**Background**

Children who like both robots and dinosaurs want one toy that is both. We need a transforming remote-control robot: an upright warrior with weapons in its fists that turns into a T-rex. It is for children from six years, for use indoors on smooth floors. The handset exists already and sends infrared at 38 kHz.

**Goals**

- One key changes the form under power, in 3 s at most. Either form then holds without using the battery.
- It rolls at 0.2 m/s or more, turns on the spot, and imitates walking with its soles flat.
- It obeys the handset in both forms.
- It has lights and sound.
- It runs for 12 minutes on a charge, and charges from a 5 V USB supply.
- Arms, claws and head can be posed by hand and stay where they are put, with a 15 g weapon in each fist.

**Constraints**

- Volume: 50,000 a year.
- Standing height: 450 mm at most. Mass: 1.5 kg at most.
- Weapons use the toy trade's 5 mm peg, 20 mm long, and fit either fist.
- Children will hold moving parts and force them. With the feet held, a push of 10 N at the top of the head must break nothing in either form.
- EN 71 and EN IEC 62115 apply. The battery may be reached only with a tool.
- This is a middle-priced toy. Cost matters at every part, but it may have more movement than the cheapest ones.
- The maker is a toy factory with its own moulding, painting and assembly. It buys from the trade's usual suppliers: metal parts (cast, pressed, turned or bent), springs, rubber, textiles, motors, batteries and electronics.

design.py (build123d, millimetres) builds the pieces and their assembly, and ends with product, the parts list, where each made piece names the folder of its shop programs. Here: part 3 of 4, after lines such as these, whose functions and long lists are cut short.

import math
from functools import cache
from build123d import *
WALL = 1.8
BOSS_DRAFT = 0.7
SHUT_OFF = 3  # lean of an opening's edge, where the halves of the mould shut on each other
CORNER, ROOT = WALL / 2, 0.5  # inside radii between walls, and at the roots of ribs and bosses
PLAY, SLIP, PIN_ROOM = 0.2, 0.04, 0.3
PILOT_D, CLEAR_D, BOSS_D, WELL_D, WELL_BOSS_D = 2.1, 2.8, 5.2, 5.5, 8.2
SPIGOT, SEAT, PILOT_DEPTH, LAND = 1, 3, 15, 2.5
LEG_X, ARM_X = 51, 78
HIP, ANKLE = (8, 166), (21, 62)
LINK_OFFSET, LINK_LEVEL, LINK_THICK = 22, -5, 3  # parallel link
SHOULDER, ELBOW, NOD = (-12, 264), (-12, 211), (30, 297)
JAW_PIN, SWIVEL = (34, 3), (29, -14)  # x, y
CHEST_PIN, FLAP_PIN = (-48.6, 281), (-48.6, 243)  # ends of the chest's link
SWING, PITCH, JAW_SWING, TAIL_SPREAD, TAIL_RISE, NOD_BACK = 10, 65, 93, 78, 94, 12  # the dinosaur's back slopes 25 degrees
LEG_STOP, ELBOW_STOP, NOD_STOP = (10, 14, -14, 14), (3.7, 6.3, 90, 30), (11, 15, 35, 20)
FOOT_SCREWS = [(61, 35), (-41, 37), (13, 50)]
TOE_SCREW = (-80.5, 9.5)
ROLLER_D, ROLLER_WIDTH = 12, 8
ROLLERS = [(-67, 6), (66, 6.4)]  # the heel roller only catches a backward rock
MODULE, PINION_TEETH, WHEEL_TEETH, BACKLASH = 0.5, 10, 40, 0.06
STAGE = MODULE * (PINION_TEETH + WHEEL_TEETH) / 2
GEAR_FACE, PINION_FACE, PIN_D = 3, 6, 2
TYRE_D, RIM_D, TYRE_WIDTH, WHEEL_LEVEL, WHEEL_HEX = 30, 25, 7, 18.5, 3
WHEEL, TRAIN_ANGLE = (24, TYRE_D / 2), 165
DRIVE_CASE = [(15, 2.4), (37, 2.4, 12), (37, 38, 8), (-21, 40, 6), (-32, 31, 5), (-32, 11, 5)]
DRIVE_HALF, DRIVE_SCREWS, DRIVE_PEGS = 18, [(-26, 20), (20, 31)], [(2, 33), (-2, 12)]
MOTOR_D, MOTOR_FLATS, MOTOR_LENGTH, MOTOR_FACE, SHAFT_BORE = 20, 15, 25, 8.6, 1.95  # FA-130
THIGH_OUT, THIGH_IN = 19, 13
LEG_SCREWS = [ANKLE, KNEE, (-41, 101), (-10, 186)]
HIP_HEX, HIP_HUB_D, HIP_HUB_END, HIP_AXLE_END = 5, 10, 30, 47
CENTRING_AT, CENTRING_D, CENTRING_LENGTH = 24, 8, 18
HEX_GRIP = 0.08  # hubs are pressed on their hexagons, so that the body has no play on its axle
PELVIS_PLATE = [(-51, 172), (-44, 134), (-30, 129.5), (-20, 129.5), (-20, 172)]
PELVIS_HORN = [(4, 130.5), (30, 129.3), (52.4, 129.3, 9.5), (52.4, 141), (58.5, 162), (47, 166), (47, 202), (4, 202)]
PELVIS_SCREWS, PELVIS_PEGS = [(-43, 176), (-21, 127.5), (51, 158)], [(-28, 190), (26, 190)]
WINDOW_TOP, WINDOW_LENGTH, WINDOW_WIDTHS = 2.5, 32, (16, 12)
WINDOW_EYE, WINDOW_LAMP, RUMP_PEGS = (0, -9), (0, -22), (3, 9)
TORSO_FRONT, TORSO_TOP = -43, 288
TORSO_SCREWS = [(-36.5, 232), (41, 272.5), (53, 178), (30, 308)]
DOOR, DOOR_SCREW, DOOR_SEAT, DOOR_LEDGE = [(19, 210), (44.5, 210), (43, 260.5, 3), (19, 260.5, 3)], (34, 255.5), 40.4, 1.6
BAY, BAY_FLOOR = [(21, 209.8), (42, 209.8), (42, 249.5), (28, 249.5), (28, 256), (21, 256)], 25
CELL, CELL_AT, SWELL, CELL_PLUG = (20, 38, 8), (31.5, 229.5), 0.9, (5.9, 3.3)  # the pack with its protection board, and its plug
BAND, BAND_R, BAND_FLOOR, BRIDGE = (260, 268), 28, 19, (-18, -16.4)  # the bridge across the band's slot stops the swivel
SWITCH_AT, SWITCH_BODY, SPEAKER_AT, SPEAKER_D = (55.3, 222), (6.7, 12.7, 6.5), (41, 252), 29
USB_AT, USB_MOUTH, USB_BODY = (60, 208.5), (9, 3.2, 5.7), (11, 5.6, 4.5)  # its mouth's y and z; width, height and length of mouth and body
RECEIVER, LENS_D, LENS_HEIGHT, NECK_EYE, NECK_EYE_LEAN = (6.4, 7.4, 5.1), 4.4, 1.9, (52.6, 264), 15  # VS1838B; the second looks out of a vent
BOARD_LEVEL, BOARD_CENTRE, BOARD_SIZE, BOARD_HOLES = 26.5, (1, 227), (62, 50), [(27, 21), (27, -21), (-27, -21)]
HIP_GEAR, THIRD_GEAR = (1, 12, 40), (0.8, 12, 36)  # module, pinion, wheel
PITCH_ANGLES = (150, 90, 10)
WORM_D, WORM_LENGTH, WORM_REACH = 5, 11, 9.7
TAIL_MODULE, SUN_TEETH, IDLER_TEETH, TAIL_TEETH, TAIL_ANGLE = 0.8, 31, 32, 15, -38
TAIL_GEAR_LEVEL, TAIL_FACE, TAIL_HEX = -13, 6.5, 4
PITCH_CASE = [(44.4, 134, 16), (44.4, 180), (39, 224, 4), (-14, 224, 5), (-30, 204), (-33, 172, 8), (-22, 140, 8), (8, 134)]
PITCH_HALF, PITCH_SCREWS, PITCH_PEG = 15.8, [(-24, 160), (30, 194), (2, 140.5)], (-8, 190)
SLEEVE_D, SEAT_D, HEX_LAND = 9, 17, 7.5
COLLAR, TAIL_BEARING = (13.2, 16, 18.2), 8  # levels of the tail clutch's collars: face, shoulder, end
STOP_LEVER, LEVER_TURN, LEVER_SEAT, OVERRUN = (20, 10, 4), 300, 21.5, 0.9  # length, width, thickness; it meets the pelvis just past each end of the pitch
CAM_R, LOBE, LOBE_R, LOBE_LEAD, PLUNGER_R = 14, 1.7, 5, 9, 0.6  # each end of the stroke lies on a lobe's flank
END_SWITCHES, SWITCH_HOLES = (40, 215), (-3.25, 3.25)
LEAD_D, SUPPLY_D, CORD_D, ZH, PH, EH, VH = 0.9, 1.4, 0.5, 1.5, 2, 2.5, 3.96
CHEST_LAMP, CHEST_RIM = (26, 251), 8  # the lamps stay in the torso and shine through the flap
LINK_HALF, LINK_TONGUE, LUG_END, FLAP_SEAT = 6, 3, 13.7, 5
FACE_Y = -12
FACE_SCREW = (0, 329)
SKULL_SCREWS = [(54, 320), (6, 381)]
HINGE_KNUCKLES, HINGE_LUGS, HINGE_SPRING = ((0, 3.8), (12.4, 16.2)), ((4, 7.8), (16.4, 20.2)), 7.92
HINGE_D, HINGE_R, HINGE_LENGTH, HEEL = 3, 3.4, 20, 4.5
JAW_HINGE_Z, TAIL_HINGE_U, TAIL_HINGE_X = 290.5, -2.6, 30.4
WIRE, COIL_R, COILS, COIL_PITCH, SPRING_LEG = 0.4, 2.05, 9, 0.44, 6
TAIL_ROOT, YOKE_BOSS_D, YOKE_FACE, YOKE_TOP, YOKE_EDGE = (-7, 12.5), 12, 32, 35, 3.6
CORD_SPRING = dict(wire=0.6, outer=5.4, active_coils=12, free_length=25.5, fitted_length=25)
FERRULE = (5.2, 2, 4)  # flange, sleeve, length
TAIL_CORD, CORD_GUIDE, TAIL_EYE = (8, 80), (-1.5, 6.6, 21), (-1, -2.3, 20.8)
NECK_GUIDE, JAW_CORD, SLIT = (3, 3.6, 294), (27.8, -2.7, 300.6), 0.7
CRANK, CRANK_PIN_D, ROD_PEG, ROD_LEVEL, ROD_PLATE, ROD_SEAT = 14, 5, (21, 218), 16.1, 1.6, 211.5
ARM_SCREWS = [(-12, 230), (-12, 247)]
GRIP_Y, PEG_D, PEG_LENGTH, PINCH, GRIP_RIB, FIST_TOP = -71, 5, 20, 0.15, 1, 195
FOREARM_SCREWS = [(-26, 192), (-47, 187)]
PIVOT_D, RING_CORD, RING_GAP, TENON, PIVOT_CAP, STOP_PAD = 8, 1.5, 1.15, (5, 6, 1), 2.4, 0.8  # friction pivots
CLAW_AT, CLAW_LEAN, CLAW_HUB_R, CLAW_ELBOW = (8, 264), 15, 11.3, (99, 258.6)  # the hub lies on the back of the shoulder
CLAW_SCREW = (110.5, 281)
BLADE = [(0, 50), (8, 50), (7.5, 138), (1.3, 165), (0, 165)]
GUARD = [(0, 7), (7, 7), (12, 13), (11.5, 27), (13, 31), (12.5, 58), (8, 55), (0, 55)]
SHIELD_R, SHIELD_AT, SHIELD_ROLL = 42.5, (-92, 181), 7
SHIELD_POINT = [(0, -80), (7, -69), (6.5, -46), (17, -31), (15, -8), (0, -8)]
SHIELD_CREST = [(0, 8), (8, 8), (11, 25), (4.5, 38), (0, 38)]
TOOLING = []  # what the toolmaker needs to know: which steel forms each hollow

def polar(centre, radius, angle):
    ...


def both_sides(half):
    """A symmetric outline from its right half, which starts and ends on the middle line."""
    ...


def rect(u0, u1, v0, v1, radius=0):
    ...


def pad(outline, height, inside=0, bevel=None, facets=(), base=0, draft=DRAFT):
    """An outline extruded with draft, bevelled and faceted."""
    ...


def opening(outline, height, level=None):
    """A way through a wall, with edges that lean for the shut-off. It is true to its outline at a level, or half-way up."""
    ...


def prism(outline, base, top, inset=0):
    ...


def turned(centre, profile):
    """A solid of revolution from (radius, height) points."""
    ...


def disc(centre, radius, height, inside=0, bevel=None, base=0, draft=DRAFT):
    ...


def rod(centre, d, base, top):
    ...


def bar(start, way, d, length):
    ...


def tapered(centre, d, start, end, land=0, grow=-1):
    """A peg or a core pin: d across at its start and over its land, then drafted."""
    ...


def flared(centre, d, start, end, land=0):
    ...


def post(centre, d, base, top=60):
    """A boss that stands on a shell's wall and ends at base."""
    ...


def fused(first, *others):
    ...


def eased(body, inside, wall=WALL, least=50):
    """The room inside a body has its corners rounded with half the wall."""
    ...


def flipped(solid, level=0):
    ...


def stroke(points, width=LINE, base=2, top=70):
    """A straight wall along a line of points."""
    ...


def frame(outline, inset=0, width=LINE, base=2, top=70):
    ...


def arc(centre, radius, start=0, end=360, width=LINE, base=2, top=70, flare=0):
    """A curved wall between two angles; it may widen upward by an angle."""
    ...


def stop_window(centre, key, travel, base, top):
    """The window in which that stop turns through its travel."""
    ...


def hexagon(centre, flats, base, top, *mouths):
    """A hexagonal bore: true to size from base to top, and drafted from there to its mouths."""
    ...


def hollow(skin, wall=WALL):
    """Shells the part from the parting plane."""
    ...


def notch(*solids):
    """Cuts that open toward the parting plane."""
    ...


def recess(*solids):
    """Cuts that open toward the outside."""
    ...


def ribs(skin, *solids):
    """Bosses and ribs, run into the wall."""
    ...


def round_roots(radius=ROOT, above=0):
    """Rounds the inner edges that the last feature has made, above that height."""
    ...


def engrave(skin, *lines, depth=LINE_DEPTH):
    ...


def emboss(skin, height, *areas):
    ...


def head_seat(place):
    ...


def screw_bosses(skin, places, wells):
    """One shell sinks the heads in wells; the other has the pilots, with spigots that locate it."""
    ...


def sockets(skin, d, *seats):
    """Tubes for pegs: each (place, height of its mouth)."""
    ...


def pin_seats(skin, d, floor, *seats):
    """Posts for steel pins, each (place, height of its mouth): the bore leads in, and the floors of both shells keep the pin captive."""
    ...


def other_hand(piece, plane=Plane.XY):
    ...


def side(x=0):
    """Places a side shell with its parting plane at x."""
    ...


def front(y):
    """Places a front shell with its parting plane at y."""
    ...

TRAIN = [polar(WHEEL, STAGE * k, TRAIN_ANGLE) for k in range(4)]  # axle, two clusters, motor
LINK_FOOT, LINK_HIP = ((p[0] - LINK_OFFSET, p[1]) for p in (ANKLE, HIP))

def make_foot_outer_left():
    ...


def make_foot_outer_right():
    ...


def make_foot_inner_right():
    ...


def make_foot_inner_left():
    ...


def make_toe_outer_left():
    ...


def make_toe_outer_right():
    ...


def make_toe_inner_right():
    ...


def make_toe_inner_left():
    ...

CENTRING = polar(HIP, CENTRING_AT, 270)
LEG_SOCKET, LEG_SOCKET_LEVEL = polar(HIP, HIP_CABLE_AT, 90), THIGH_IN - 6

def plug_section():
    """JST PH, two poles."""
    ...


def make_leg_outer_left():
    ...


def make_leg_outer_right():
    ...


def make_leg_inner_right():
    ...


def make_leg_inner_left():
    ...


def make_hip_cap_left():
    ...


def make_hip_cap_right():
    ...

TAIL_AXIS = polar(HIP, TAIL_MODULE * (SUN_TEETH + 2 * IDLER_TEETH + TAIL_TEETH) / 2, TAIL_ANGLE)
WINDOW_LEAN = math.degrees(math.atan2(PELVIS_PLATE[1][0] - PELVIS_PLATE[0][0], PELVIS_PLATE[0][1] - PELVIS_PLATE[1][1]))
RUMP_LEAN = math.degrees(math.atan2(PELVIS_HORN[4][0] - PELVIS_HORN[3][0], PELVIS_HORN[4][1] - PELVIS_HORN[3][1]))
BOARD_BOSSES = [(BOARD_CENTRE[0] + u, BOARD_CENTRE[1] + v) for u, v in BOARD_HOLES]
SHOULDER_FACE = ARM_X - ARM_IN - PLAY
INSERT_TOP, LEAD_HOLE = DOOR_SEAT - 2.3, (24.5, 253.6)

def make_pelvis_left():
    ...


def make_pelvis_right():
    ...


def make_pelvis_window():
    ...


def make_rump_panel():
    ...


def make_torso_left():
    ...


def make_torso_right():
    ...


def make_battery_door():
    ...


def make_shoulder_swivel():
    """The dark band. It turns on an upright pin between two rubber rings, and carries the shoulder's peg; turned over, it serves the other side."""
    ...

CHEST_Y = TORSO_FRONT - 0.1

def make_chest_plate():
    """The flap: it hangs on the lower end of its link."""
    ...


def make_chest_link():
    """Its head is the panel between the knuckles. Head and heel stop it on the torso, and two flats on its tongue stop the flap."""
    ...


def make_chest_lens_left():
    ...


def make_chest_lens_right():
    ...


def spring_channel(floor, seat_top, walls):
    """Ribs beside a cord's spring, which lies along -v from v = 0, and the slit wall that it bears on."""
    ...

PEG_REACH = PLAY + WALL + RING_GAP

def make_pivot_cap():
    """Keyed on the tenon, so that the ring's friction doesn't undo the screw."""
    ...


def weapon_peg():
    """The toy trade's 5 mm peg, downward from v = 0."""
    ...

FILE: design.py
@cache
def make_sword():
    boss = both_sides([(0, 10), (4, 10), (7, 14), (7, 29), (4, 33), (0, 33)])
    with BuildPart() as p:
        add([pad(both_sides(BLADE), 1.5, facets=[((s * 8, 50, 0.6), (s * 7.5, 138, 0.6), (s * 4, 50, 1.5)) for s in (-1, 1)]), pad(both_sides(GUARD), 1.7), pad(boss, 2.2), pad(rect(-3.5, 3.5, 0, 8), 2.2)])
        add([frame(boss, 1.2, base=1.8, top=3), arc((0, 21.5), 2.2, base=1.8, top=3), *(prism(rect(s * 9.5 - 1.3, s * 9.5 + 1.3, 34, 53), 1.3, 3) for s in (-1, 1)),
             stroke([(-3, 35), (-3, 122), (0, 129), (3, 122), (3, 35)], base=1.15, top=3), stroke([(0, 130), (0, 158)], base=1.15, top=3)], mode=Mode.SUBTRACT)
        mirror(about=Plane.XY)
        add(weapon_peg())
    return p.part


@cache
def shield_face(t):
    return disc((0, 0), SHIELD_R, 5.5, t, (3.4, 24))


@cache
def shield_skin(t):
    return fused(shield_face(t), disc((0, 0), 17, 8, t, (2.5, 5)), pad(both_sides(SHIELD_POINT), 6.2, t, (2.5, 3)), pad(both_sides(SHIELD_CREST), 6.5, t, (2.5, 2)))


@cache
def make_shield():
    wings = [(-50, 52), (128, 230)]
    with BuildPart() as p:
        add([shield_skin(0), turned((0, 0), [(0, 7), (4, 7), (4, 8.3), (2.8, 9.5), (0, 10)]), pad(rect(-1.8, 1.8, -70, -9, 1.5), 7.4, base=5.5)])
        emboss(shield_face, 0.8, *(arc((0, 0), r, a, b, 1.6, 0) for a, b in wings for r in (30, 41)))
        engrave(shield_face, *(stroke([polar((0, 0), r, a + 10 + k * 16.4) for r in (31.5, 39.5)], base=0) for a, _ in wings for k in range(6)))
        engrave(shield_skin, arc((0, 0), 10.5), stroke([(0, 21), (0, 35)]), stroke([(-5, 26), (5, 26)]), *(stroke([polar((0, 0), r, a) for r in (12, 17)], 1.6) for a in (30, 150, 205, 335)))
        engrave(shield_face, *(stroke([polar((0, 0), r, a + 18 + k * 22) for r in (21, 27)], 0.6, 0) for a, _ in wings for k in range(4)))
        hollow(shield_skin, 1.6)
        # the gaps between wings, crest and point
        gaps = [[(s * 11.3, 24.8), (s * 12.6, 21), (s * 15.5, 19.8), (s * 28.3, 36.2), (s * 4.3, 46), (s * 4.3, 38.4)] for s in (-1, 1)]
        gaps += [[(s * 17.3, -31), (s * 17, -21), (s * 29, -34.5), (s * 6.8, -46.5)] for s in (-1, 1)]
        recess(*(pad(gap, 10, 0.1, base=-1, draft=-SHUT_OFF) for gap in (*gaps, rect(-5, 5, 38.1, 46))))
        ribs(shield_skin, *(pad(outline, 9, draft=-BOSS_DRAFT) for outline in (rect(-0.5, 0.5, -56, 30), rect(-26, 26, -0.5, 0.5))))
        sockets(shield_skin, PEG_D, ((0, 0), 0))
    return p.part


@cache
def make_shield_grip():
    reach, drop = SHIELD_AT[0] - GRIP_Y, SHIELD_AT[1] - FIST_TOP
    with BuildPart() as p:
        add(prism([(4, 0), (4, 4.2, 1), (reach, 4.2, 3), (reach, drop - 4), (reach + 4.2, drop - 4), (reach + 4.2, 0, 1)], -2.2, 2.2))
        add([weapon_peg(), bar((reach + 1, drop, 0), (-1, 0, 0), PEG_D - 0.12, 6)])
    return p.part


# ---------------------------------------------------------------- gears

THIRD_AT = polar(HIP, HIP_GEAR[0] * sum(HIP_GEAR[1:]) / 2, PITCH_ANGLES[0])
SECOND_AT = polar(THIRD_AT, THIRD_GEAR[0] * sum(THIRD_GEAR[1:]) / 2, PITCH_ANGLES[1])
FIRST_AT = polar(SECOND_AT, STAGE, PITCH_ANGLES[2])
IDLER_AT = polar(HIP, TAIL_MODULE * (SUN_TEETH + IDLER_TEETH) / 2, TAIL_ANGLE)
IDLER_PIN = (0.3, 19.7)  # its ends, left and right of the middle
PITCH_MOTOR_AT = (FIRST_AT[0] + WORM_REACH, FIRST_AT[1] + (MODULE * WHEEL_TEETH + WORM_D) / 2)
LEAD = math.pi * MODULE
CLUTCH_FACE, SPRING_SEAT = -3.2, 12
PINION_WIDTH = TAIL_FACE + 2 * TAIL_MODULE
CRANK_PIN = polar(HIP, CRANK, PITCH / 2)  # it swings as far below the level as it stands above
ROD_CORDS = [ROD_PEG[0] + s * (CORD_SPRING["outer"] / 2 + 0.85) for s in (-1, 1)]
ROD_SPRING_LEVEL = ROD_LEVEL + ROD_PLATE + CORD_SPRING["outer"] / 2 + 0.1
SWITCH_LEVEL, SWITCH_R, LOBE_AT = -6.3, CAM_R + 2.4, CAM_R + LOBE - LOBE_R
LOBE_ALONG, LOBE_ASIDE = polar((0, 0), LOBE_AT, LOBE_LEAD)
PRESSED = LOBE_ALONG + math.sqrt((LOBE_R + PLUNGER_R) ** 2 - LOBE_ASIDE ** 2) - PLUNGER_R - CAM_R  # 1.3 mm; a switch trips at half of it


def teeth(module, count, base, top):
    """Involute teeth of 20 degrees, with one on the x axis."""
    pitch, pressure = module * count / 2, math.radians(20)
    ground, root, tip = pitch * math.cos(pressure), pitch - 1.25 * module, pitch + module

    def spot(radius, tooth, flank_side):
        roll = math.acos(min(ground / radius, 1))
        half = (math.pi / 2 - BACKLASH / MODULE) / count + math.tan(pressure) - pressure - math.tan(roll) + roll
        return Vector(*polar((0, 0), radius, 360 * tooth / count + flank_side * math.degrees(half)), base)

    start, edges = max(ground, root), []
    for k in range(count):
        up, down = ([spot(r, k, s) for r in (start, (start + tip) / 2, tip)] for s in (-1, 1))
        edges += [Edge.make_three_point_arc(*up), Edge.make_line(up[2], down[2]), Edge.make_three_point_arc(*down[::-1]), Edge.make_line(spot(root, k, 1), spot(root, k + 1, -1))]
        if start > root:
            edges += [Edge.make_line(spot(root, k, -1), up[0]), Edge.make_line(down[0], spot(root, k, 1))]
    return Solid.extrude(Face(Wire(edges)), (0, 0, top - base))


def web_pocket(inner, outer, floor, top, radius=CORNER):
    lean = (top - floor) * math.tan(math.radians(1))
    pocket = turned((0, 0), [(inner + lean, floor), (outer - lean, floor), (outer, top), (inner, top)])
    return pocket.fillet(radius, pocket.edges().group_by(Axis.Z)[0].filter_by(GeomType.CIRCLE))


def meshing(turn, count, other_count, direction):
    """How far the other gear is turned, if it lies in that direction."""
    return direction + 180 + 180 / other_count + (direction - turn) * count / other_count


@cache
def make_cluster_gear():
    with BuildPart() as p:
        add([teeth(MODULE, WHEEL_TEETH, 0, GEAR_FACE), teeth(MODULE, PINION_TEETH, GEAR_FACE, GEAR_FACE + PINION_FACE)])
        add(flared((0, 0), PIN_D + 0.1, 0, GEAR_FACE + PINION_FACE, LAND), mode=Mode.SUBTRACT)
    return p.part


@cache
def make_motor_pinion():
    with BuildPart() as p:
        add(teeth(MODULE, PINION_TEETH, 0, 5))
        Hole(SHAFT_BORE / 2)  # pressed on the motor's 2 mm shaft
    return p.part


@cache
def make_axle_gear():
    with BuildPart() as p:
        add([teeth(MODULE, WHEEL_TEETH, 0, 4), tapered((0, 0), 6.6, 4, 19.3)])  # the sleeve keeps it in mesh
        add([web_pocket(3.4, 7.8, 2, 4), hexagon((0, 0), WHEEL_HEX - 0.05, 0, 4, 19.3)], mode=Mode.SUBTRACT)
    return p.part


@cache
def make_second_gear():
    with BuildPart() as p:
        add([teeth(MODULE, WHEEL_TEETH, 0, GEAR_FACE), teeth(*THIRD_GEAR[:2], GEAR_FACE, GEAR_FACE + PINION_FACE), tapered((0, 0), 3.7, 0, -3.5)])  # the hub reaches past the worm wheel
        add([flared((0, 0), PIN_D + 0.1, 0, end) for end in (-3.5, GEAR_FACE + PINION_FACE)], mode=Mode.SUBTRACT)
    return p.part


@cache
def make_third_gear():
    with BuildPart() as p:
        add([teeth(THIRD_GEAR[0], THIRD_GEAR[2], 0, 5)])
        add(web_pocket(7.6, 11.4, 2.2, 5), mode=Mode.SUBTRACT)
        add([teeth(*HIP_GEAR[:2], 5, 12.8), disc((0, 0), 3.5, 14, base=12.8)])  # no shoulder: the hip gear must lift off its dogs
        add([flared((0, 0), 3.1, 0, 14, LAND), flipped(web_pocket(3.2, 5.6, -3.2, 0))], mode=Mode.SUBTRACT)
    return p.part


def dogs(base, height, grow=0):
    return [pad(rect(9, 13, -1.8, 1.8), base + height, -grow, base=base, draft=30).moved(Rot(0, 0, 60 * k)) for k in range(6)]


@cache
def make_hip_gear():
    with BuildPart() as p:
        add(teeth(HIP_GEAR[0], HIP_GEAR[2], 0, 7))
        add(web_pocket(6, 16.4, 2.4, 7, 0.3), mode=Mode.SUBTRACT)  # the spring seats on its floor
        notch(*dogs(0, 1.4))
        Hole((SLEEVE_D + 0.15) / 2)
    return p.part


@cache
def make_hip_hub():
    """Pressed on the hip axle: the clutch's dogs, the cam of the end switches, and the tail's sun gear."""
    cam = CLUTCH_FACE - 2.9
    with BuildPart() as p:
        add([teeth(TAIL_MODULE, SUN_TEETH, TAIL_GEAR_LEVEL, cam), rod((0, 0), 2 * CAM_R, cam, CLUTCH_FACE), *(tapered((0, 0), SLEEVE_D, cam, end) for end in (-LEVER_SEAT, SPRING_SEAT))])
        add([rod(polar((0, 0), LOBE_AT, a), 2 * LOBE_R, cam, CLUTCH_FACE) for a in (END_SWITCHES[0] - LOBE_LEAD, END_SWITCHES[1] + PITCH + LOBE_LEAD)])
        add(dogs(CLUTCH_FACE, 1.2))
        add([flipped(web_pocket(SLEEVE_D / 2 + 0.1, 9.6, -cam + 0.2, -TAIL_GEAR_LEVEL)), hexagon((0, 0), HIP_HEX - HEX_GRIP, cam - HEX_LAND, cam, -LEVER_SEAT, SPRING_SEAT)], mode=Mode.SUBTRACT)
    return p.part


@cache
def make_spring_seat():
    """Pressed on the hip axle, it holds the clutch together; its sleeve carries the gear case, which shuts its flange in."""
    with BuildPart() as p:
        add([rod((0, 0), SEAT_D, 0, WALL), tapered((0, 0), SLEEVE_D, WALL, LEVER_SEAT - SPRING_SEAT)])
        add(hexagon((0, 0), HIP_HEX - HEX_GRIP, 0, HEX_LAND, LEVER_SEAT - SPRING_SEAT), mode=Mode.SUBTRACT)
    return p.part


@cache
def make_stop_lever():
    """Pressed on the hip axle: it takes a hand that forces the torso past the clutch."""
    length, width, thickness = STOP_LEVER
    with BuildPart() as p:
        add([disc((0, 0), width / 2 + 0.6, HIP_HUB_END - LEVER_SEAT, draft=1), pad(rect(0, length, -width / 2, width / 2, 0.6), thickness, draft=0.5)])
        add(hexagon((0, 0), HIP_HEX - HEX_GRIP, 0, HEX_LAND, HIP_HUB_END - LEVER_SEAT), mode=Mode.SUBTRACT)
    return p.part


@cache
def make_jaw_crank():
    """The right stop lever, with a crank for the jaws' rod."""
    face, turn = HIP_HUB_END - LEVER_SEAT, Rot(0, 0, PITCH / 2 - LEVER_TURN)
    with BuildPart() as p:
        add(make_stop_lever())
        arm = [prism([(3, -3.5), (CRANK + 3.5, -3.5, 2), (CRANK + 3.5, 3.5, 2), (3, 3.5)], face - 3.5, face), prism(rect(3, 6, -3.5, 3.5), 0, face),
               tapered((CRANK, 0), CRANK_PIN_D, face, HIP_HUB_END - ROD_LEVEL - 0.1)]
        add([solid.moved(turn) for solid in arm])
        add(hexagon((0, 0), HIP_HEX - HEX_GRIP, 0, HEX_LAND, face), mode=Mode.SUBTRACT)
        TOOLING.append(("core", lambda: [opening(rect(6, CRANK + 5, -3.5, 3.5), face - 3.5, face - 3.5).moved(turn)]))
    return p.part


@cache
def make_jaw_rod():
    """Hangs on the crank, slides on a peg of the gear case, and carries the springs of both jaw cords."""
    (y, z), plate = ROD_PEG, ROD_LEVEL + ROD_PLATE
    stroke_length = 2 * (CRANK_PIN[1] - HIP[1])
    with BuildPart() as p:
        add([prism([(y - 7.7, CRANK_PIN[1] + 8), (CRANK_PIN[0] - 4, CRANK_PIN[1]), (CRANK_PIN[0] + 4, CRANK_PIN[1]), (y + 7.7, CRANK_PIN[1] + 8),
                    (y + 7.7, z + stroke_length + 6.5, 2), (y - 7.7, z + stroke_length + 6.5, 2)], ROD_LEVEL, plate), disc(CRANK_PIN, CRANK_PIN_D / 2 + 2.2, LEVER_SEAT - PLAY, base=ROD_LEVEL)])
        add([solid.moved(Pos(cord, ROD_SEAT)) for cord in ROD_CORDS for solid in spring_channel(plate - 0.5, BAY_FLOOR - WALL - 0.4, 0.5)])
        add([flared(CRANK_PIN, CRANK_PIN_D + 0.15, LEVER_SEAT, ROD_LEVEL - 1, 6), prism(rect(y - 2.7, y + 2.7, z - 3.2, z + stroke_length + 3.2, 2.6), ROD_LEVEL - 1, plate + 1),
             *(prism(rect(cord - SLIT / 2, cord + SLIT / 2, ROD_SEAT - 1, ROD_SEAT + 2), ROD_SPRING_LEVEL - CORD_D / 2, BAY_FLOOR) for cord in ROD_CORDS)], mode=Mode.SUBTRACT)
    return other_hand(p.part)


@cache
def make_tail_idler():
    with BuildPart() as p:
        add(teeth(TAIL_MODULE, IDLER_TEETH, 0, TAIL_FACE))
        add(web_pocket(3.2, 10.3, 2, TAIL_FACE), mode=Mode.SUBTRACT)
        Hole(3.1 / 2)
    return p.part


def tail_dogs(height, grow=0):
    """Two sloping dogs: under the spring's 24 N they ride out of their windows at about 0.25 N m, well under what the teeth bear."""
    outline = rect(2.7, 4.5, -1.4, 1.4)
    return [pad(outline, height, -grow, facets=[((0, s * (1.2 + grow), 0), (0, s * (1.2 + grow - 2 * math.tan(math.radians(30))), 2)) for s in (-1, 1)], draft=0.5).moved(Rot(0, 0, a)) for a in (0, 180)]


@cache
def make_tail_pinion():
    """Turns freely on the hexagon's corners, and drives the tail by its dogs."""
    with BuildPart() as p:
        add([teeth(TAIL_MODULE, TAIL_TEETH, 0, PINION_WIDTH), *(flipped(dog).moved(Rot(0, 0, TAIL_RISE - TAIL_TURN)) for dog in tail_dogs(1))])
        add(flared((0, 0), TAIL_HEX / math.cos(math.radians(30)) + 0.1, PINION_WIDTH, 0, LAND), mode=Mode.SUBTRACT)
    return p.part


@cache
def make_tail_collar():
    """Pressed on the tail shaft, a journal in the pelvis. One takes the pinion's dogs, the other its spring."""
    shoulder, end = (level - COLLAR[0] for level in COLLAR[1:])
    with BuildPart() as p:
        add([rod((0, 0), 11, 0, shoulder), rod((0, 0), TAIL_BEARING, shoulder, end)])
        add([*tail_dogs(1.2, 0.03), hexagon((0, 0), TAIL_HEX - HEX_GRIP, 0, end)], mode=Mode.SUBTRACT)
    return p.part


@cache
def make_worm():
    """One right-hand start, thinned to run in straight teeth."""
    root, tip = WORM_D / 2 - 1.25 * MODULE, WORM_D / 2 + MODULE
    inner, outer = (LEAD / 4 + 0.1 + (r - WORM_D / 2) * math.tan(math.radians(20)) for r in (root, tip + 0.1))
    gap = Face(Wire.make_polygon([(root, 0, -inner), (tip + 0.1, 0, -outer), (tip + 0.1, 0, outer), (root, 0, inner)]))
    turn = Solid.sweep(gap, Wire([Edge.make_helix(LEAD, LEAD, WORM_D / 2)]), is_frenet=True)
    with BuildPart() as p:
        add(rod((0, 0), 2 * tip, 0, WORM_LENGTH).moved(Rot(0, 0, 100)))
        for k in range(-1, round(WORM_LENGTH / LEAD) + 1):
            add(turn.moved(Pos(0, 0, (k + 0.5) * LEAD)), mode=Mode.SUBTRACT, clean=False)
        add(rod((0, 0), SHAFT_BORE, 0, WORM_LENGTH), mode=Mode.SUBTRACT, clean=False)
    return p.part


# ---------------------------------------------------------------- gear cases, wheels and links


def motor_section(base, top, grow=0):
    return rod((0, 0), MOTOR_D + 2 * grow, base, top) & prism(rect(-20, 20, -MOTOR_FLATS / 2 - grow, MOTOR_FLATS / 2 + grow), base, top)


def motor_taper(base, grow, draft):
    return disc((0, 0), MOTOR_D / 2 + grow, 21, base=base, draft=draft) & pad(rect(-20, 20, -MOTOR_FLATS / 2 - grow, MOTOR_FLATS / 2 + grow), 21, base=base, draft=draft)


def drive_skin(t):
    return eased(pad(DRIVE_CASE, DRIVE_HALF, t * 1.5 / WALL, draft=1), t)


def drive_case(lid):
    at_motor = Pos(*TRAIN[3]) * Rot(0, 0, TRAIN_ANGLE - 90)
    with BuildPart() as p:
        add([drive_skin(0), *(rod(peg, 3, DRIVE_HALF - 1, DRIVE_HALF + 3) for peg in DRIVE_PEGS)])
        hollow(drive_skin)
        screw_bosses(drive_skin, DRIVE_SCREWS, lid)
        ribs(drive_skin, post(WHEEL, 9, 13))
        round_roots()
        if lid:
            pin_seats(drive_skin, PIN_D, 16.1, (TRAIN[1], 14.2), (TRAIN[2], 14.2))
            # a cradle round the motor's front end, with a shoulder on its face; it is open toward the gears
            cradle = motor_taper(MOTOR_FACE - 3, 1.3, -BOSS_DRAFT) - motor_section(0, MOTOR_FACE, 0.03) - motor_taper(MOTOR_FACE - 1, -0.8, BOSS_DRAFT)
            ribs(drive_skin, cradle.moved(at_motor) - disc(TRAIN[2], MODULE * (WHEEL_TEETH + 2) / 2 + 0.9, 22, draft=BOSS_DRAFT))
            recess(rod(TRAIN[3], 3, 15, 20))
        else:
            pin_seats(drive_skin, PIN_D, 2.1, (TRAIN[1], -1.6), (TRAIN[2], -4.8))
            ribs(drive_skin, (motor_section(13.6, 20, 1.4) - motor_section(7, 21, 0.05)).moved(at_motor))
            recess(rod(TRAIN[3], 10.1, 15, 20), prism(rect(-8.5, 8.5, -2, 2), 15, 20).moved(at_motor))
        recess(flared(WHEEL, 6 + PLAY, 12.5, 20, 3))
    return p.part


@cache
def make_drive_case_lid():
    return drive_case(True)


@cache
def make_drive_case_base():
    return other_hand(drive_case(False))


def pitch_skin(t):
    return eased(pad(PITCH_CASE, PITCH_HALF, t, draft=1), t)

def pitch_case(right):
    y, z = PITCH_MOTOR_AT
    with BuildPart() as p:
        add([pitch_skin(0), rod(PITCH_PEG, 4, PITCH_HALF - 1, PITCH_HALF + 4)])
        hollow(pitch_skin)
        screw_bosses(pitch_skin, PITCH_SCREWS, right)
        cradle = fused(*(pad(rect(y + d, y + d + 1.2, z - 9, z + 12), 20, draft=-BOSS_DRAFT) for d in (4, 19)))
        ribs(pitch_skin, cradle - motor_section(0, 30, 0.05).moved(Plane((y, z, 0), (0, 0, 1), (1, 0, 0)).location),
             pad(rect(y - 1.3, y - 0.1, z - 6, z + 12), 20, base=4, draft=-BOSS_DRAFT),
             pad(rect(y + MOTOR_LENGTH + 0.1, y + MOTOR_LENGTH + 1.3, z + 3, z + 12), 20, base=5.4, draft=-BOSS_DRAFT))
        round_roots()
        if right:
            pin_seats(pitch_skin, PIN_D, 6.1, (FIRST_AT, 1.7), (SECOND_AT, 1.7))
            pin_seats(pitch_skin, 3, 8.1, (THIRD_AT, 3.7))
            add([disc(IDLER_AT, 3.3, IDLER_PIN[1] + 1.7, base=PITCH_HALF - 1), tapered(ROD_PEG, BOSS_D, PITCH_HALF - 1, ROD_LEVEL + ROD_PLATE + 0.3)])
            pin_seats(pitch_skin, 3, IDLER_PIN[1] + 0.1, (IDLER_AT, 0.2 - TAIL_GEAR_LEVEL))
            ribs(pitch_skin, post(ROD_PEG, BOSS_D, MOTOR_D / 2 + 0.2))
            recess(flared(ROD_PEG, PILOT_D - 0.2, MOTOR_D / 2, 20))
            # each end switch sits on a round peg and a diamond peg
            diamond = pad([(0.98, -0.2), (0.98, 0.2), (0, 0.75), (-0.98, 0.2), (-0.98, -0.2), (0, -0.75)], -4, base=-10, draft=BOSS_DRAFT)
            for place in (Pos(*HIP) * Rot(0, 0, a) * Pos(SWITCH_R + 5, 0) for a in END_SWITCHES):
                pegs = [*(post((0, v), 3.6, 2.9 - SWITCH_LEVEL) for v in SWITCH_HOLES), tapered((0, SWITCH_HOLES[0]), 2, 10, 4), flipped(diamond).moved(Pos(0, SWITCH_HOLES[1]))]
                ribs(pitch_skin, *(solid.moved(place) for solid in pegs))
            notch(disc(TAIL_AXIS, 8.3, 0.4 - TAIL_GEAR_LEVEL, draft=SHUT_OFF))
        else:
            pin_seats(pitch_skin, PIN_D, 14.1, (FIRST_AT, 7.7), (SECOND_AT, 11.2))
            pin_seats(pitch_skin, 3, 14.1, (THIRD_AT, 10.7))
            ribs(pitch_skin, post(IDLER_AT, 7, 0), pad(rect(0, 20, -0.7, 0.7), 20, draft=-BOSS_DRAFT).moved(Pos(*IDLER_AT) * Rot(0, 0, 270)))
            round_roots()
            add(post(IDLER_AT, 6.8, TAIL_GEAR_LEVEL + TAIL_FACE + 0.2, 0))
            recess(flared(IDLER_AT, 3.4, IDLER_PIN[0] + 2, 20))
            add(flared(IDLER_AT, 3 + SLIP, IDLER_PIN[0] + 0.1, TAIL_GEAR_LEVEL + TAIL_FACE - 0.3, 2.9), mode=Mode.SUBTRACT)
        notch(opening(rect(36, 44, z - 6, z + 1), 7), opening(rect(-36, -26, 186, 191), 5))  # leads
        recess(rod(HIP, SLEEVE_D + PLAY, 12, 20), disc(TAIL_AXIS, 5.8, 20, draft=-SHUT_OFF), disc(polar(TAIL_AXIS, *TAIL_CORD), 2.7, 20, base=12, draft=-SHUT_OFF))
    return p.part


@cache
def make_pitch_case_left():
    return pitch_case(False)


@cache
def make_pitch_case_right():
    return other_hand(pitch_case(True))


@cache
def make_wheel():
    with BuildPart() as p:
        add(turned((0, 0), [(0, -5.4), (2.6, -5.4), (2.9, -5.1), (3, -0.4), (4.5, -0.4), (4.5, 0), (RIM_D / 2, 0), (RIM_D / 2 - 0.1, TYRE_WIDTH - 0.4), (RIM_D / 2 - 0.5, TYRE_WIDTH), (0, TYRE_WIDTH)]))
        add([web_pocket(3.2, RIM_D / 2 - 1.6, 1.8, TYRE_WIDTH), hexagon((0, 0), WHEEL_HEX - 0.05, 0, TYRE_WIDTH, -6)], mode=Mode.SUBTRACT)
    return p.part


@cache
def make_tyre():
    inner, outer = RIM_D / 2 - 0.5, TYRE_D / 2  # stretched 4 % over the rim
    with BuildPart() as p:
        add(turned((0, 0), [(inner, 0), (outer - 0.5, 0), (outer, 0.5), (outer, TYRE_WIDTH - 0.5), (outer - 0.5, TYRE_WIDTH), (inner, TYRE_WIDTH)]))
    return p.part


@cache
def make_roller():
    with BuildPart() as p:
        add(disc((0, 0), ROLLER_D / 2, ROLLER_WIDTH / 2, bevel=(0.5, 0.5), draft=1))
        mirror(about=Plane.XY)
        add(web_pocket(2.4, 4.4, 2 - ROLLER_WIDTH / 2, ROLLER_WIDTH / 2), mode=Mode.SUBTRACT)
        Hole((PIN_D + 0.15) / 2)
    return p.part


@cache
def make_leg_link():
    length = math.dist(HIP, ANKLE)
    with BuildPart() as p:
        with BuildSketch():
            with Locations((length / 2, 0)):
                Rectangle(length, 5)
            with Locations((0, 0), (length, 0)):
                Circle(3.5)
        extrude(amount=LINK_THICK)
        add([disc((0, 0), 3.3, -2 * LINK_LEVEL, draft=1), pad(rect(2.5, 68, -1, 1), 2 * LINK_THICK, base=LINK_THICK)])  # the rib keeps it from buckling
        add([flared((0, 0), 3.1, 0, 11, LAND), rod((length, 0), 4.15, 0, 11)], mode=Mode.SUBTRACT)
    return p.part


@cache
def make_hip_arm_left():
    """Stays level on the hip axle: it holds the link's top and the centring spring."""
    y, z = HIP
    plate = [(y - 26, z - 4, 3), (y - 12.5, z - 14), (y - 12.5, z - 31.5, 2), (y + 12.5, z - 31.5, 2), (y + 12.5, z - 14), (y + 16.5, z - 6), (y + 16.5, z + 7, 2), (y - 26, z + 5, 3)]
    inner, floor = HIP_HUB_END - LEG_X, HIP_AXLE_END - LEG_X
    with BuildPart() as p:
        add([prism(plate, -1.5, 1.5), rod(LINK_HIP, 4, LINK_LEVEL - 0.2, 0), tapered(HIP, HIP_HUB_D, -1.5, inner), tapered(HIP, HIP_HUB_D, 1.5, 6)])
        add([hexagon(HIP, HIP_HEX - HEX_GRIP, floor - HEX_LAND, floor, inner), rod(HIP, 3.2, floor, 0), flared(HIP, 6.4, floor + 3, 6), stop_window(HIP, LEG_STOP, (-SWING, SWING), -2, 2),
             prism(rect(CENTRING[0] - CENTRING_LENGTH / 2, CENTRING[0] + CENTRING_LENGTH / 2, CENTRING[1] - 4.3, CENTRING[1] + 4.3), -2, 2)], mode=Mode.SUBTRACT)
    return p.part


def make_hip_arm_right():
    return other_hand(make_hip_arm_left())


def hex_shaft(flats, length):
    with BuildPart() as p:
        with BuildSketch():
            RegularPolygon(flats / 2, 6, major_radius=False)
        extrude(amount=length / 2, both=True)
    return p.part


WHEEL_AXLE_LENGTH, TAIL_SHAFT_END = 50, TAIL_HINGE_X
HIP_AXLE_TAP, TAIL_SHAFT_TAP = (3, 0.5, 11, 14), (2, 0.4, 6, 8)  # thread, pitch, tapped and drilled depth


def make_wheel_axle():
    return hex_shaft(WHEEL_HEX, WHEEL_AXLE_LENGTH)


def tapped_shaft(flats, end, tap):
    d, pitch, thread, drill = tap
    core = (d - pitch) / 2
    with BuildPart() as p:
        add(hex_shaft(flats, 2 * end))
        hole = turned((0, 0), [(0, end), (d / 2, end), (d / 2, end - thread), (core, end - thread), (core, end - drill), (0, end - drill - 0.6 * core)])
        add([hole, flipped(hole)], mode=Mode.SUBTRACT)
    return p.part


def make_tail_shaft():
    return tapped_shaft(TAIL_HEX, TAIL_SHAFT_END, TAIL_SHAFT_TAP)


def make_hip_axle():
    return tapped_shaft(HIP_HEX, HIP_AXLE_END, HIP_AXLE_TAP)


CLUTCH_SPRING = dict(wire=1.3, outer=15.4, active_coils=3, free_length=23, fitted_length=SPRING_SEAT - CLUTCH_FACE - 2.4)
TAIL_SPRING = dict(wire=0.9, outer=7.2, active_coils=8, free_length=25.5, fitted_length=2 * COLLAR[0] - PINION_WIDTH)
SPRING_LEGS = ((-1, WIRE / 2), (1, WIRE / 2 + COILS * COIL_PITCH))
CENTRING_SPRING = dict(wire=0.8, outer=CENTRING_D, active_coils=8, free_length=20, fitted_length=CENTRING_LENGTH)


def coil_spring(wire, outer, fitted_length, **_):
    with BuildPart() as p:
        with BuildSketch():
            Circle(outer / 2)
            Circle(outer / 2 - wire, mode=Mode.SUBTRACT)
        extrude(amount=fitted_length)
    return p.part


def make_clutch_spring():
    return coil_spring(**CLUTCH_SPRING)


def make_tail_spring():
    return coil_spring(**TAIL_SPRING)


def make_cord_spring():
    return coil_spring(**CORD_SPRING)


def make_centring_spring():
    return coil_spring(**CENTRING_SPRING)


def make_hinge_spring():
    with BuildPart() as p:
        add(coil_spring(WIRE, 2 * COIL_R + WIRE, COILS * COIL_PITCH + WIRE))
        add([bar((0, -COIL_R, z), (way, 0, 0), WIRE - 0.02, SPRING_LEG) for way, z in SPRING_LEGS])
    return p.part


BOARD_THICKNESS = 1.6


def make_board():
    with BuildPart() as p:
        with BuildSketch():
            RectangleRounded(*BOARD_SIZE, 2)
            with Locations(*((-u, v) for u, v in BOARD_HOLES)):
                Circle(CLEAR_D / 2, mode=Mode.SUBTRACT)
        extrude(amount=BOARD_THICKNESS)
    return p.part


# ---------------------------------------------------------------- bought parts


def round_part(profile):
    with BuildPart() as p:
        add(turned((0, 0), profile))
    return p.part


def make_screw():
    return round_part([(0, -8), (0.25, -8), (1.3, -5.92), (1.3, 0), (2.45, 0), (2.45, 1.25), (1.65, 2.16), (0, 2.16)])


def make_hip_screw():
    return round_part([(0, -12), (1.15, -12), (1.5, -11.64), (1.5, 0), (2.8, 0), (2.8, 1.08), (1.6, 2.4), (0, 2.4)])


def make_yoke_screw():
    return round_part([(0, -6), (0.75, -6), (1, -5.76), (1, 0), (2, 0), (2, 0.72), (1.2, 1.6), (0, 1.6)])


def dowel(d, length):
    return round_part([(0, 0), (0.4 * d, 0), (d / 2, d / 10), (d / 2, length - d / 10), (0.4 * d, length), (0, length)])


def knurled_pin(length):
    """Knurled at the end that goes in last."""
    r, knurl = HINGE_D / 2 - 0.01, HINGE_D / 2 + 0.04
    return round_part([(0, 0), (r - 0.3, 0), (r, 0.3), (r, length - 3.7), (knurl, length - 3.4), (knurl, length), (0, length)])


def make_door_screw():
    return round_part([(0, -6), (0.95, -6), (1.25, -5.7), (1.25, 0), (2.5, 0), (2.5, 0.9), (1.45, 2.1), (0, 2.1)])


def washer(bore, outside, thickness):
    return round_part([(bore / 2, 0), (outside / 2, 0), (outside / 2, thickness), (bore / 2, thickness)])


def make_insert():
    return round_part([(1.25, 0), (1.75, 0), (1.75, -4), (1.25, -4)])


def make_ferrule():
    flange, sleeve, length = FERRULE
    return round_part([(CORD_D / 2, 0), (flange / 2, 0), (flange / 2, 0.5), (sleeve / 2, 0.5), (sleeve / 2, length), (CORD_D / 2, length)])


def friction_ring(bore):
    with BuildPart() as p:
        Torus((bore + RING_CORD) / 2, RING_CORD / 2)
    return p.part


def lamp(d, flange, height):
    with BuildPart() as p:
        add([rod((0, 0), flange, 0, 1), rod((0, 0), d, 1, height - d / 2), Solid.make_sphere(d / 2, Plane((0, 0, height - d / 2)), angle1=0), prism(rect(-1.5, 1.5, -0.25, 0.25), -4, 0)])
    return p.part


def make_motor():
    with BuildPart() as p:
        add([motor_section(-MOTOR_LENGTH, 0), rod((0, 0), 10, -MOTOR_LENGTH - 2, 1 - MOTOR_LENGTH), rod((0, 0), 6, 0, 1.6)])
        add([prism(rect(s * 7 - 0.9, s * 7 + 0.9, -0.2, 0.2), -MOTOR_LENGTH - 2.5, -MOTOR_LENGTH) for s in (-1, 1)])  # tags
        add(rod((0, 0), 2.05, -MOTOR_LENGTH, 2), mode=Mode.SUBTRACT)
    return p.part


def make_motor_shaft():
    return round_part([(0, -MOTOR_LENGTH), (1, -MOTOR_LENGTH), (1, 9.5), (0, 9.5)])


def make_battery():
    with BuildPart() as p:
        Box(*CELL, align=(Align.CENTER, Align.CENTER, Align.MIN))
        fillet(p.edges().filter_by(Axis.Y), 2)
    return p.part


def connector_half(section, length):
    with BuildPart() as p:
        add(prism(section, 0, length))
    return p.part


RECEIVER_LEGS, SWITCH_TAGS = (-2.54, 0, 2.54), (-4.7, 0, 4.7)


def make_speaker():
    r = SPEAKER_D / 2
    return round_part([(0, -7), (6.5, -7), (6.5, -5), (r - 1.5, -3.6), (r, -3.6), (r, 0), (r - 1.2, 0), (4, -1.6), (0, -1)])


def make_receiver():
    u, v, depth = RECEIVER[0] / 2, RECEIVER[1] / 2, RECEIVER[2]
    with BuildPart() as p:
        add([prism(rect(-u, u, -v, v), -depth, -LENS_HEIGHT), Solid.make_sphere(LENS_D / 2, Plane((0, 0, -LENS_D / 2)), angle1=0)])
        add([prism(rect(leg - 0.25, leg + 0.25, -v - 2.5, -v), 0.5 - depth, 1 - depth) for leg in RECEIVER_LEGS])
    return p.part


def make_power_switch():
    u, v, depth = SWITCH_BODY[0] / 2, SWITCH_BODY[1] / 2, SWITCH_BODY[2]
    with BuildPart() as p:
        add([prism(rect(-u, u, -v, v), -depth, 0), *(prism(rect(-0.6, 0.6, tag - 0.3, tag + 0.3), -depth - 3, -depth) for tag in SWITCH_TAGS)])
        add(prism(rect(-1.55, 1.55, -3, 3), -2, 0), mode=Mode.SUBTRACT)
    return p.part


def make_switch_knob():
    with BuildPart() as p:
        add(prism(rect(-1.5, 1.5, -1.5, 1.5), -2, 7.5))
    return p.part


def make_usb_socket():
    (u, v, mouth), (body_u, body_v, body) = ((w / 2, h / 2, length) for w, h, length in (USB_MOUTH, USB_BODY))
    with BuildPart() as p:
        add([prism(rect(-u, u, -v, v, 1.5), -mouth, 0), prism(rect(-body_u, body_u, -body_v, body_v), -mouth - body, -mouth)])
        add(prism(rect(0.3 - u, u - 0.3, 0.3 - v, v - 0.3, 1.2), -mouth - 0.5, 0), mode=Mode.SUBTRACT)
        add(prism(rect(-3.3, 3.3, -0.35, 0.35), -mouth - 0.6, -1))
    return p.part


def make_end_switch():
    with BuildPart() as p:
        add([prism(rect(0, 6.5, -6.4, 6.4), -2.9, 2.9), *(prism(rect(6.5, 8.5, v - 0.2, v + 0.2), -0.45, 0.45) for v in (-5, 0, 5))])
        add([prism(rect(0, 3, -0.65, 0.65), -1.5, 1.5), *(rod((5, v), 2, -3, 3) for v in SWITCH_HOLES)], mode=Mode.SUBTRACT)
    return p.part


def make_plunger():
    with BuildPart() as p:
        add([prism(rect(PLUNGER_R, 3.7, -PLUNGER_R, PLUNGER_R), -1.45, 1.45), rod((PLUNGER_R, 0), 2 * PLUNGER_R, -1.45, 1.45)])
    return p.part


# ---------------------------------------------------------------- places, left before right

SIDES = (1, -1)
MIDDLE = side()
LEGS, ARMS = ([side(s * x) for s in SIDES] for x in (LEG_X, ARM_X))
CHEST, HEAD = front(CHEST_Y), front(FACE_Y)
CLAWS = Pos(0, *CLAW_AT) * Rot(CLAW_LEAN, 0, 0) * front(0) * Pos(0, -CLAW_AT[1])
TAIL_PLACE = Pos(0, *TAIL_AXIS) * Rot(TAIL_RISE, 0, 0) * MIDDLE * Pos(-TAIL_ROOT[0], -TAIL_ROOT[1])
TAIL_HALVES = [TAIL_PLACE * Pos(0, 0, s * TAIL_HINGE_X) * Rot(-s * TAIL_SPREAD, 0, 0) * Pos(0, 0, -s * TAIL_HINGE_X) for s in SIDES]
JAWS = [Pos(s * JAW_PIN[0], JAW_PIN[1]) * Rot(0, 0, s * JAW_SWING) * Pos(-s * JAW_PIN[0], -JAW_PIN[1]) * MIDDLE for s in SIDES]
WINDOW = Pos(0, *PELVIS_PLATE[0]) * Rot(WINDOW_LEAN, 0, 0) * front(0) * Pos(0, -WINDOW_TOP, -2.1)
BOARD = MIDDLE * Pos(*BOARD_CENTRE, BOARD_LEVEL) * Rot(0, 180, 0)
PITCH_MOTOR = Pos(0, *PITCH_MOTOR_AT) * front(0)
FOOT_MOTORS = [leg * Pos(*TRAIN[3], MOTOR_FACE) * Rot(0, 0, TRAIN_ANGLE - 90) for leg in LEGS]
BACK = Plane((0, 0, 0), (-1, 0, 0), (0, 1, 0)).location
POWER_SWITCH = Pos(0, *SWITCH_AT) * BACK
USB_SOCKET = Pos(0, *USB_AT) * BACK
RECEIVERS = [WINDOW * Pos(*WINDOW_EYE), Pos(0, *NECK_EYE) * Rot(NECK_EYE_LEAN, 0, 0) * BACK]
HINGE_SPRINGS = [Pos(s * JAW_PIN[0], JAW_PIN[1], JAW_HINGE_Z + HINGE_SPRING) for s in SIDES]
HINGE_SPRINGS += [TAIL_PLACE * Plane((TAIL_HINGE_U + HINGE_SPRING, 0, s * TAIL_HINGE_X), (0, s, 0), (1, 0, 0)).location for s in SIDES]


def at(place, centre, level, turn=0, way=1):
    """On a shell's frame: at a centre and a level, turned, and pointing with or against the pull."""
    return place * Pos(*centre, level) * Rot(0, 0, turn) * Rot(0 if way > 0 else 180, 0, 0)


def sunk(place, centres, way):
    return [at(place, centre, way * head_seat(centre), way=way) for centre in centres]


# turn of each gear, from the output back to the motor
FOOT_TURNS = [0]
for _ in range(3):
    FOOT_TURNS.append(meshing(FOOT_TURNS[-1], WHEEL_TEETH, PINION_TEETH, TRAIN_ANGLE))
THIRD_TURN = meshing(0, HIP_GEAR[2], HIP_GEAR[1], PITCH_ANGLES[0])
SECOND_TURN = meshing(THIRD_TURN, THIRD_GEAR[2], THIRD_GEAR[1], PITCH_ANGLES[1])
FIRST_TURN = meshing(SECOND_TURN, WHEEL_TEETH, PINION_TEETH, PITCH_ANGLES[2])
WORM_START = 1.9
WORM_TURN = -90 - 360 * ((WORM_REACH - WORM_START) / LEAD + (FIRST_TURN - 90) * WHEEL_TEETH / 360 + 0.5)
IDLER_TURN = meshing(0, SUN_TEETH, IDLER_TEETH, TAIL_ANGLE)
TAIL_TURN = meshing(IDLER_TURN, IDLER_TEETH, TAIL_TEETH, TAIL_ANGLE)
LINK_TURN = math.degrees(math.atan2(HIP[1] - ANKLE[1], HIP[0] - ANKLE[0]))

CAPS = [at(MIDDLE, SHOULDER, s * (SHOULDER_FACE + PEG_REACH), way=s) for s in SIDES] + [at(CLAWS, (s * ARM_X, CLAW_AT[1]), PEG_REACH) for s in SIDES]
CORD_SEATS = [Pos(-ROD_SPRING_LEVEL, y, ROD_SEAT) * Rot(180, 0, 0) for y in ROD_CORDS]
CORD_SEATS += [half * Pos(TAIL_EYE[0], TAIL_EYE[1] - 1.4, s * TAIL_EYE[2]) * Rot(90, 0, 0) for s, half in zip(SIDES, TAIL_HALVES)]
CELL_JOINT = Pos(-BAY_FLOOR - CELL[2] - 5, 33.5, 234) * Rot(0, 0, 90)
CHEST_LAMPS = [at(front(TORSO_FRONT + 3.6), (s * CHEST_LAMP[0], CHEST_LAMP[1]), 0) for s in SIDES]
ROD_WASHER = at(MIDDLE, ROD_PEG, -ROD_LEVEL - ROD_PLATE - 0.3, way=-1)
SCREWS = {
    **{f"{name} {hand}": sunk(leg, centres, -s) for name, centres in (("foot", FOOT_SCREWS), ("toe", [TOE_SCREW]), ("leg", LEG_SCREWS)) for hand, s, leg in zip(("left", "right"), SIDES, LEGS)},
    **{f"{name} {hand}": sunk(arm, centres, -s) for name, centres in (("arm", ARM_SCREWS), ("forearm", FOREARM_SCREWS)) for hand, s, arm in zip(("left", "right"), SIDES, ARMS)},
    **{f"drive {hand}": sunk(leg, DRIVE_SCREWS, 1) for hand, leg in zip(("left", "right"), LEGS)},
    **{f"claw {hand}": sunk(CLAWS, [(s * CLAW_SCREW[0], CLAW_SCREW[1])], 1) for hand, s in zip(("left", "right"), SIDES)},
    **{name: [cap * Pos(0, 0, PIVOT_CAP)] for name, cap in zip((f"{joint} pivot {hand}" for joint in ("shoulder", "claw") for hand in ("left", "right")), CAPS)},
    "case": sunk(MIDDLE, PITCH_SCREWS, -1),
    "pelvis": sunk(MIDDLE, PELVIS_SCREWS, -1),
    "torso": sunk(MIDDLE, TORSO_SCREWS, -1),
    "skull": sunk(MIDDLE, SKULL_SCREWS, -1),
    "head": sunk(HEAD, [FACE_SCREW], -1),
    "board": [at(MIDDLE, boss, BOARD_LEVEL - BOARD_THICKNESS, way=-1) for boss in BOARD_BOSSES],
    "rod": [ROD_WASHER * Pos(0, 0, 0.5)],
}

if __name__ == "__main__":
    screw, cap, rubber, cluster, hinge_spring = make_screw(), make_pivot_cap(), friction_ring(PIVOT_D), make_cluster_gear(), make_hinge_spring()
    motor, motor_shaft, wheel, tyre, roller, swivel = make_motor(), make_motor_shaft(), make_wheel(), make_tyre(), make_roller(), make_shoulder_swivel()
    cell_plug = rect(*(s * size / 2 for size in CELL_PLUG for s in (-1, 1)))
    assembly = Compound(children=[
        at(MIDDLE, HIP, 0) * make_hip_axle(),  # Hip axle-1
        at(MIDDLE, HIP, 0) * make_hip_hub(),  # Hip hub-1
        at(MIDDLE, HIP, CLUTCH_FACE) * make_hip_gear(),  # Hip gear-1
        at(MIDDLE, HIP, CLUTCH_FACE + 2.4) * make_clutch_spring(),  # Clutch spring-1
        at(MIDDLE, HIP, SPRING_SEAT) * make_spring_seat(),  # Spring seat-1
        at(MIDDLE, HIP, HIP_HUB_END, LEVER_TURN, -1) * make_stop_lever(),  # Stop lever-1
        at(MIDDLE, HIP, -HIP_HUB_END, LEVER_TURN) * make_jaw_crank(),  # Jaw crank-1
        MIDDLE * make_jaw_rod(),  # Jaw rod-1
        ROD_WASHER * washer(3.2, 7, 0.5),  # Rod washer-1
        *[seat * make_cord_spring() for seat in CORD_SEATS],  # Cord spring
        *[seat * Pos(0, 0, CORD_SPRING["fitted_length"]) * make_ferrule() for seat in CORD_SEATS],  # Ferrule
        LEGS[0] * make_hip_arm_left(),  # Hip arm left-1
        LEGS[1] * make_hip_arm_right(),  # Hip arm right-1
        *[at(MIDDLE, HIP, s * (HIP_AXLE_END + 3), way=s) * make_hip_screw() for s in SIDES],  # Hip screw
        *[leg * Pos(CENTRING[0] - CENTRING_LENGTH / 2, CENTRING[1]) * Rot(0, 90, 0) * make_centring_spring() for leg in LEGS],  # Centring spring
        LEGS[0] * make_leg_outer_left(),  # Leg outer left-1
        LEGS[0] * make_leg_inner_left(),  # Leg inner left-1
        LEGS[1] * make_leg_outer_right(),  # Leg outer right-1
        LEGS[1] * make_leg_inner_right(),  # Leg inner right-1
        *[at(leg, LEG_SOCKET, -s * LEG_SOCKET_LEVEL, way=-s) * connector_half(plug_section(), 6) for s, leg in zip(SIDES, LEGS)],  # Leg socket
        *[at(leg, LEG_SOCKET, -s * THIGH_IN, way=-s) * connector_half(rect(-2.9, 2.9, -2.25, 2.25), 2) for s, leg in zip(SIDES, LEGS)],  # Leg plug
        LEGS[0] * Pos(0, 0, THIGH_OUT) * make_hip_cap_left(),  # Hip cap left-1
        LEGS[1] * Pos(0, 0, -THIGH_OUT) * make_hip_cap_right(),  # Hip cap right-1
        *[at(leg, LINK_FOOT, s * LINK_LEVEL, LINK_TURN, s) * make_leg_link() for s, leg in zip(SIDES, LEGS)],  # Leg link
        *[at(leg, LINK_FOOT, -9) * dowel(3, 18) for leg in LEGS],  # Link pin
        LEGS[0] * make_foot_outer_left(),  # Foot outer left-1
        LEGS[0] * make_foot_inner_left(),  # Foot inner left-1
        LEGS[1] * make_foot_outer_right(),  # Foot outer right-1
        LEGS[1] * make_foot_inner_right(),  # Foot inner right-1
        LEGS[0] * make_toe_outer_left(),  # Toe outer left-1
        LEGS[0] * make_toe_inner_left(),  # Toe inner left-1
        LEGS[1] * make_toe_outer_right(),  # Toe outer right-1
        LEGS[1] * make_toe_inner_right(),  # Toe inner right-1
        *[at(leg, centre, 0) * roller for leg in LEGS for centre in ROLLERS],  # Roller
        *[at(leg, centre, -8) * dowel(PIN_D, 16) for leg in LEGS for centre in ROLLERS],  # Roller pin
        *[leg * make_drive_case_base() for leg in LEGS],  # Drive case base
        *[leg * make_drive_case_lid() for leg in LEGS],  # Drive case lid
        *[place * motor for place in (*FOOT_MOTORS, PITCH_MOTOR)],  # Motor
        *[place * motor_shaft for place in (*FOOT_MOTORS, PITCH_MOTOR)],  # Motor shaft
        *[at(leg, TRAIN[3], 10.6, FOOT_TURNS[3]) * make_motor_pinion() for leg in LEGS],  # Motor pinion
        *[at(leg, TRAIN[k], level, FOOT_TURNS[k], -1) * cluster for leg in LEGS for k, level in ((1, 10.8), (2, 14))],  # Cluster gear
        *[at(leg, TRAIN[k], -2) * dowel(PIN_D, 18) for leg in LEGS for k in (1, 2)],  # Drive pin
        *[at(leg, WHEEL, 6.5, way=-1) * make_axle_gear() for leg in LEGS],  # Axle gear
        *[at(leg, WHEEL, 0) * make_wheel_axle() for leg in LEGS],  # Wheel axle
        *[at(leg, WHEEL, s * WHEEL_LEVEL, way=s) * wheel for leg in LEGS for s in SIDES],  # Wheel
        *[at(leg, WHEEL, s * WHEEL_LEVEL, way=s) * tyre for leg in LEGS for s in SIDES],  # Tyre
        MIDDLE * make_pitch_case_left(),  # Pitch case left-1
        MIDDLE * make_pitch_case_right(),  # Pitch case right-1
        PITCH_MOTOR * Pos(0, 0, WORM_START) * Rot(0, 0, WORM_TURN) * make_worm(),  # Worm-1
        at(MIDDLE, FIRST_AT, -GEAR_FACE / 2, FIRST_TURN) * cluster,  # Cluster gear-5
        at(MIDDLE, SECOND_AT, 2, SECOND_TURN) * make_second_gear(),  # Second gear-1
        at(MIDDLE, THIRD_AT, 10.5, THIRD_TURN, -1) * make_third_gear(),  # Third gear-1
        at(MIDDLE, IDLER_AT, TAIL_GEAR_LEVEL, IDLER_TURN) * make_tail_idler(),  # Tail idler-1

        *[at(MIDDLE, centre, -6) * dowel(PIN_D, 20) for centre in (FIRST_AT, SECOND_AT)],  # Gear pin
        at(MIDDLE, THIRD_AT, -8) * dowel(3, 22),  # Stout gear pin-1
        at(MIDDLE, IDLER_AT, -IDLER_PIN[1]) * dowel(3, sum(IDLER_PIN)),  # Idler pin-1
        *[at(MIDDLE, polar(HIP, SWITCH_R, a), SWITCH_LEVEL, a) * make_end_switch() for a in END_SWITCHES],  # End switch
        *[at(MIDDLE, polar(HIP, r, a), SWITCH_LEVEL, a) * make_plunger() for r, a in zip((CAM_R + PRESSED, CAM_R), END_SWITCHES)],  # Plunger
        MIDDLE * make_pelvis_left(),  # Pelvis left-1
        MIDDLE * make_pelvis_right(),  # Pelvis right-1
        WINDOW * make_pelvis_window(),  # Pelvis window-1
        *[place * make_receiver() for place in RECEIVERS],  # Receiver
        WINDOW * Pos(*WINDOW_LAMP, -8) * lamp(3, 3.8, 5.16),  # Pelvis lamp-1
        Pos(0, *PELVIS_HORN[3]) * Rot(-RUMP_LEAN, 0, 0) * BACK * make_rump_panel(),  # Rump panel-1
        MIDDLE * make_torso_left(),  # Torso left-1
        MIDDLE * make_torso_right(),  # Torso right-1
        MIDDLE * make_battery_door(),  # Battery door-1
        at(MIDDLE, DOOR_SCREW, -DOOR_SEAT, way=-1) * make_door_screw(),  # Door screw-1
        at(MIDDLE, DOOR_SCREW, -INSERT_TOP, way=-1) * make_insert(),  # Insert-1
        at(MIDDLE, DOOR_SCREW, -INSERT_TOP - 0.1, way=-1) * washer(2.5, 5, 0.5),  # Screw retainer-1
        at(MIDDLE, CELL_AT, -BAY_FLOOR, way=-1) * make_battery(),  # Battery-1
        CELL_JOINT * Pos(0, 0, -7) * connector_half(cell_plug, 7),  # Battery socket-1
        CELL_JOINT * connector_half(cell_plug, 5),  # Battery plug-1
        BOARD * make_board(),  # Board-1
        Pos(0, *SPEAKER_AT) * BACK * make_speaker(),  # Speaker-1
        POWER_SWITCH * make_power_switch(),  # Power switch-1
        POWER_SWITCH * Pos(0, 1.5) * make_switch_knob(),  # Switch knob-1
        USB_SOCKET * make_usb_socket(),  # USB socket-1
        *[Pos(0, 0, SHOULDER[1]) * Rot(0, turn, 0) * swivel for turn in (0, 180)],  # Shoulder swivel
        *[Pos(s * SWIVEL[0], SWIVEL[1], BAND[0] - 4.8) * knurled_pin(32) for s in SIDES],  # Swivel pin
        MIDDLE * make_chest_link(),  # Chest link-1
        at(MIDDLE, CHEST_PIN, -12) * dowel(HINGE_D, 24),  # Chest pin-1
        at(MIDDLE, FLAP_PIN, -8) * knurled_pin(16),  # Flap pin-1
        *[at(MIDDLE, pin, s * (half + RING_GAP / 2)) * friction_ring(HINGE_D) for pin, half in ((CHEST_PIN, LINK_HALF), (FLAP_PIN, LINK_TONGUE)) for s in SIDES],  # Chest ring
        CHEST * make_chest_plate(),  # Chest plate-1
        CHEST * make_chest_lens_left(),  # Chest lens left-1
        CHEST * make_chest_lens_right(),  # Chest lens right-1
        *[place * lamp(5, 5.8, 8.6) for place in CHEST_LAMPS],  # Lamp
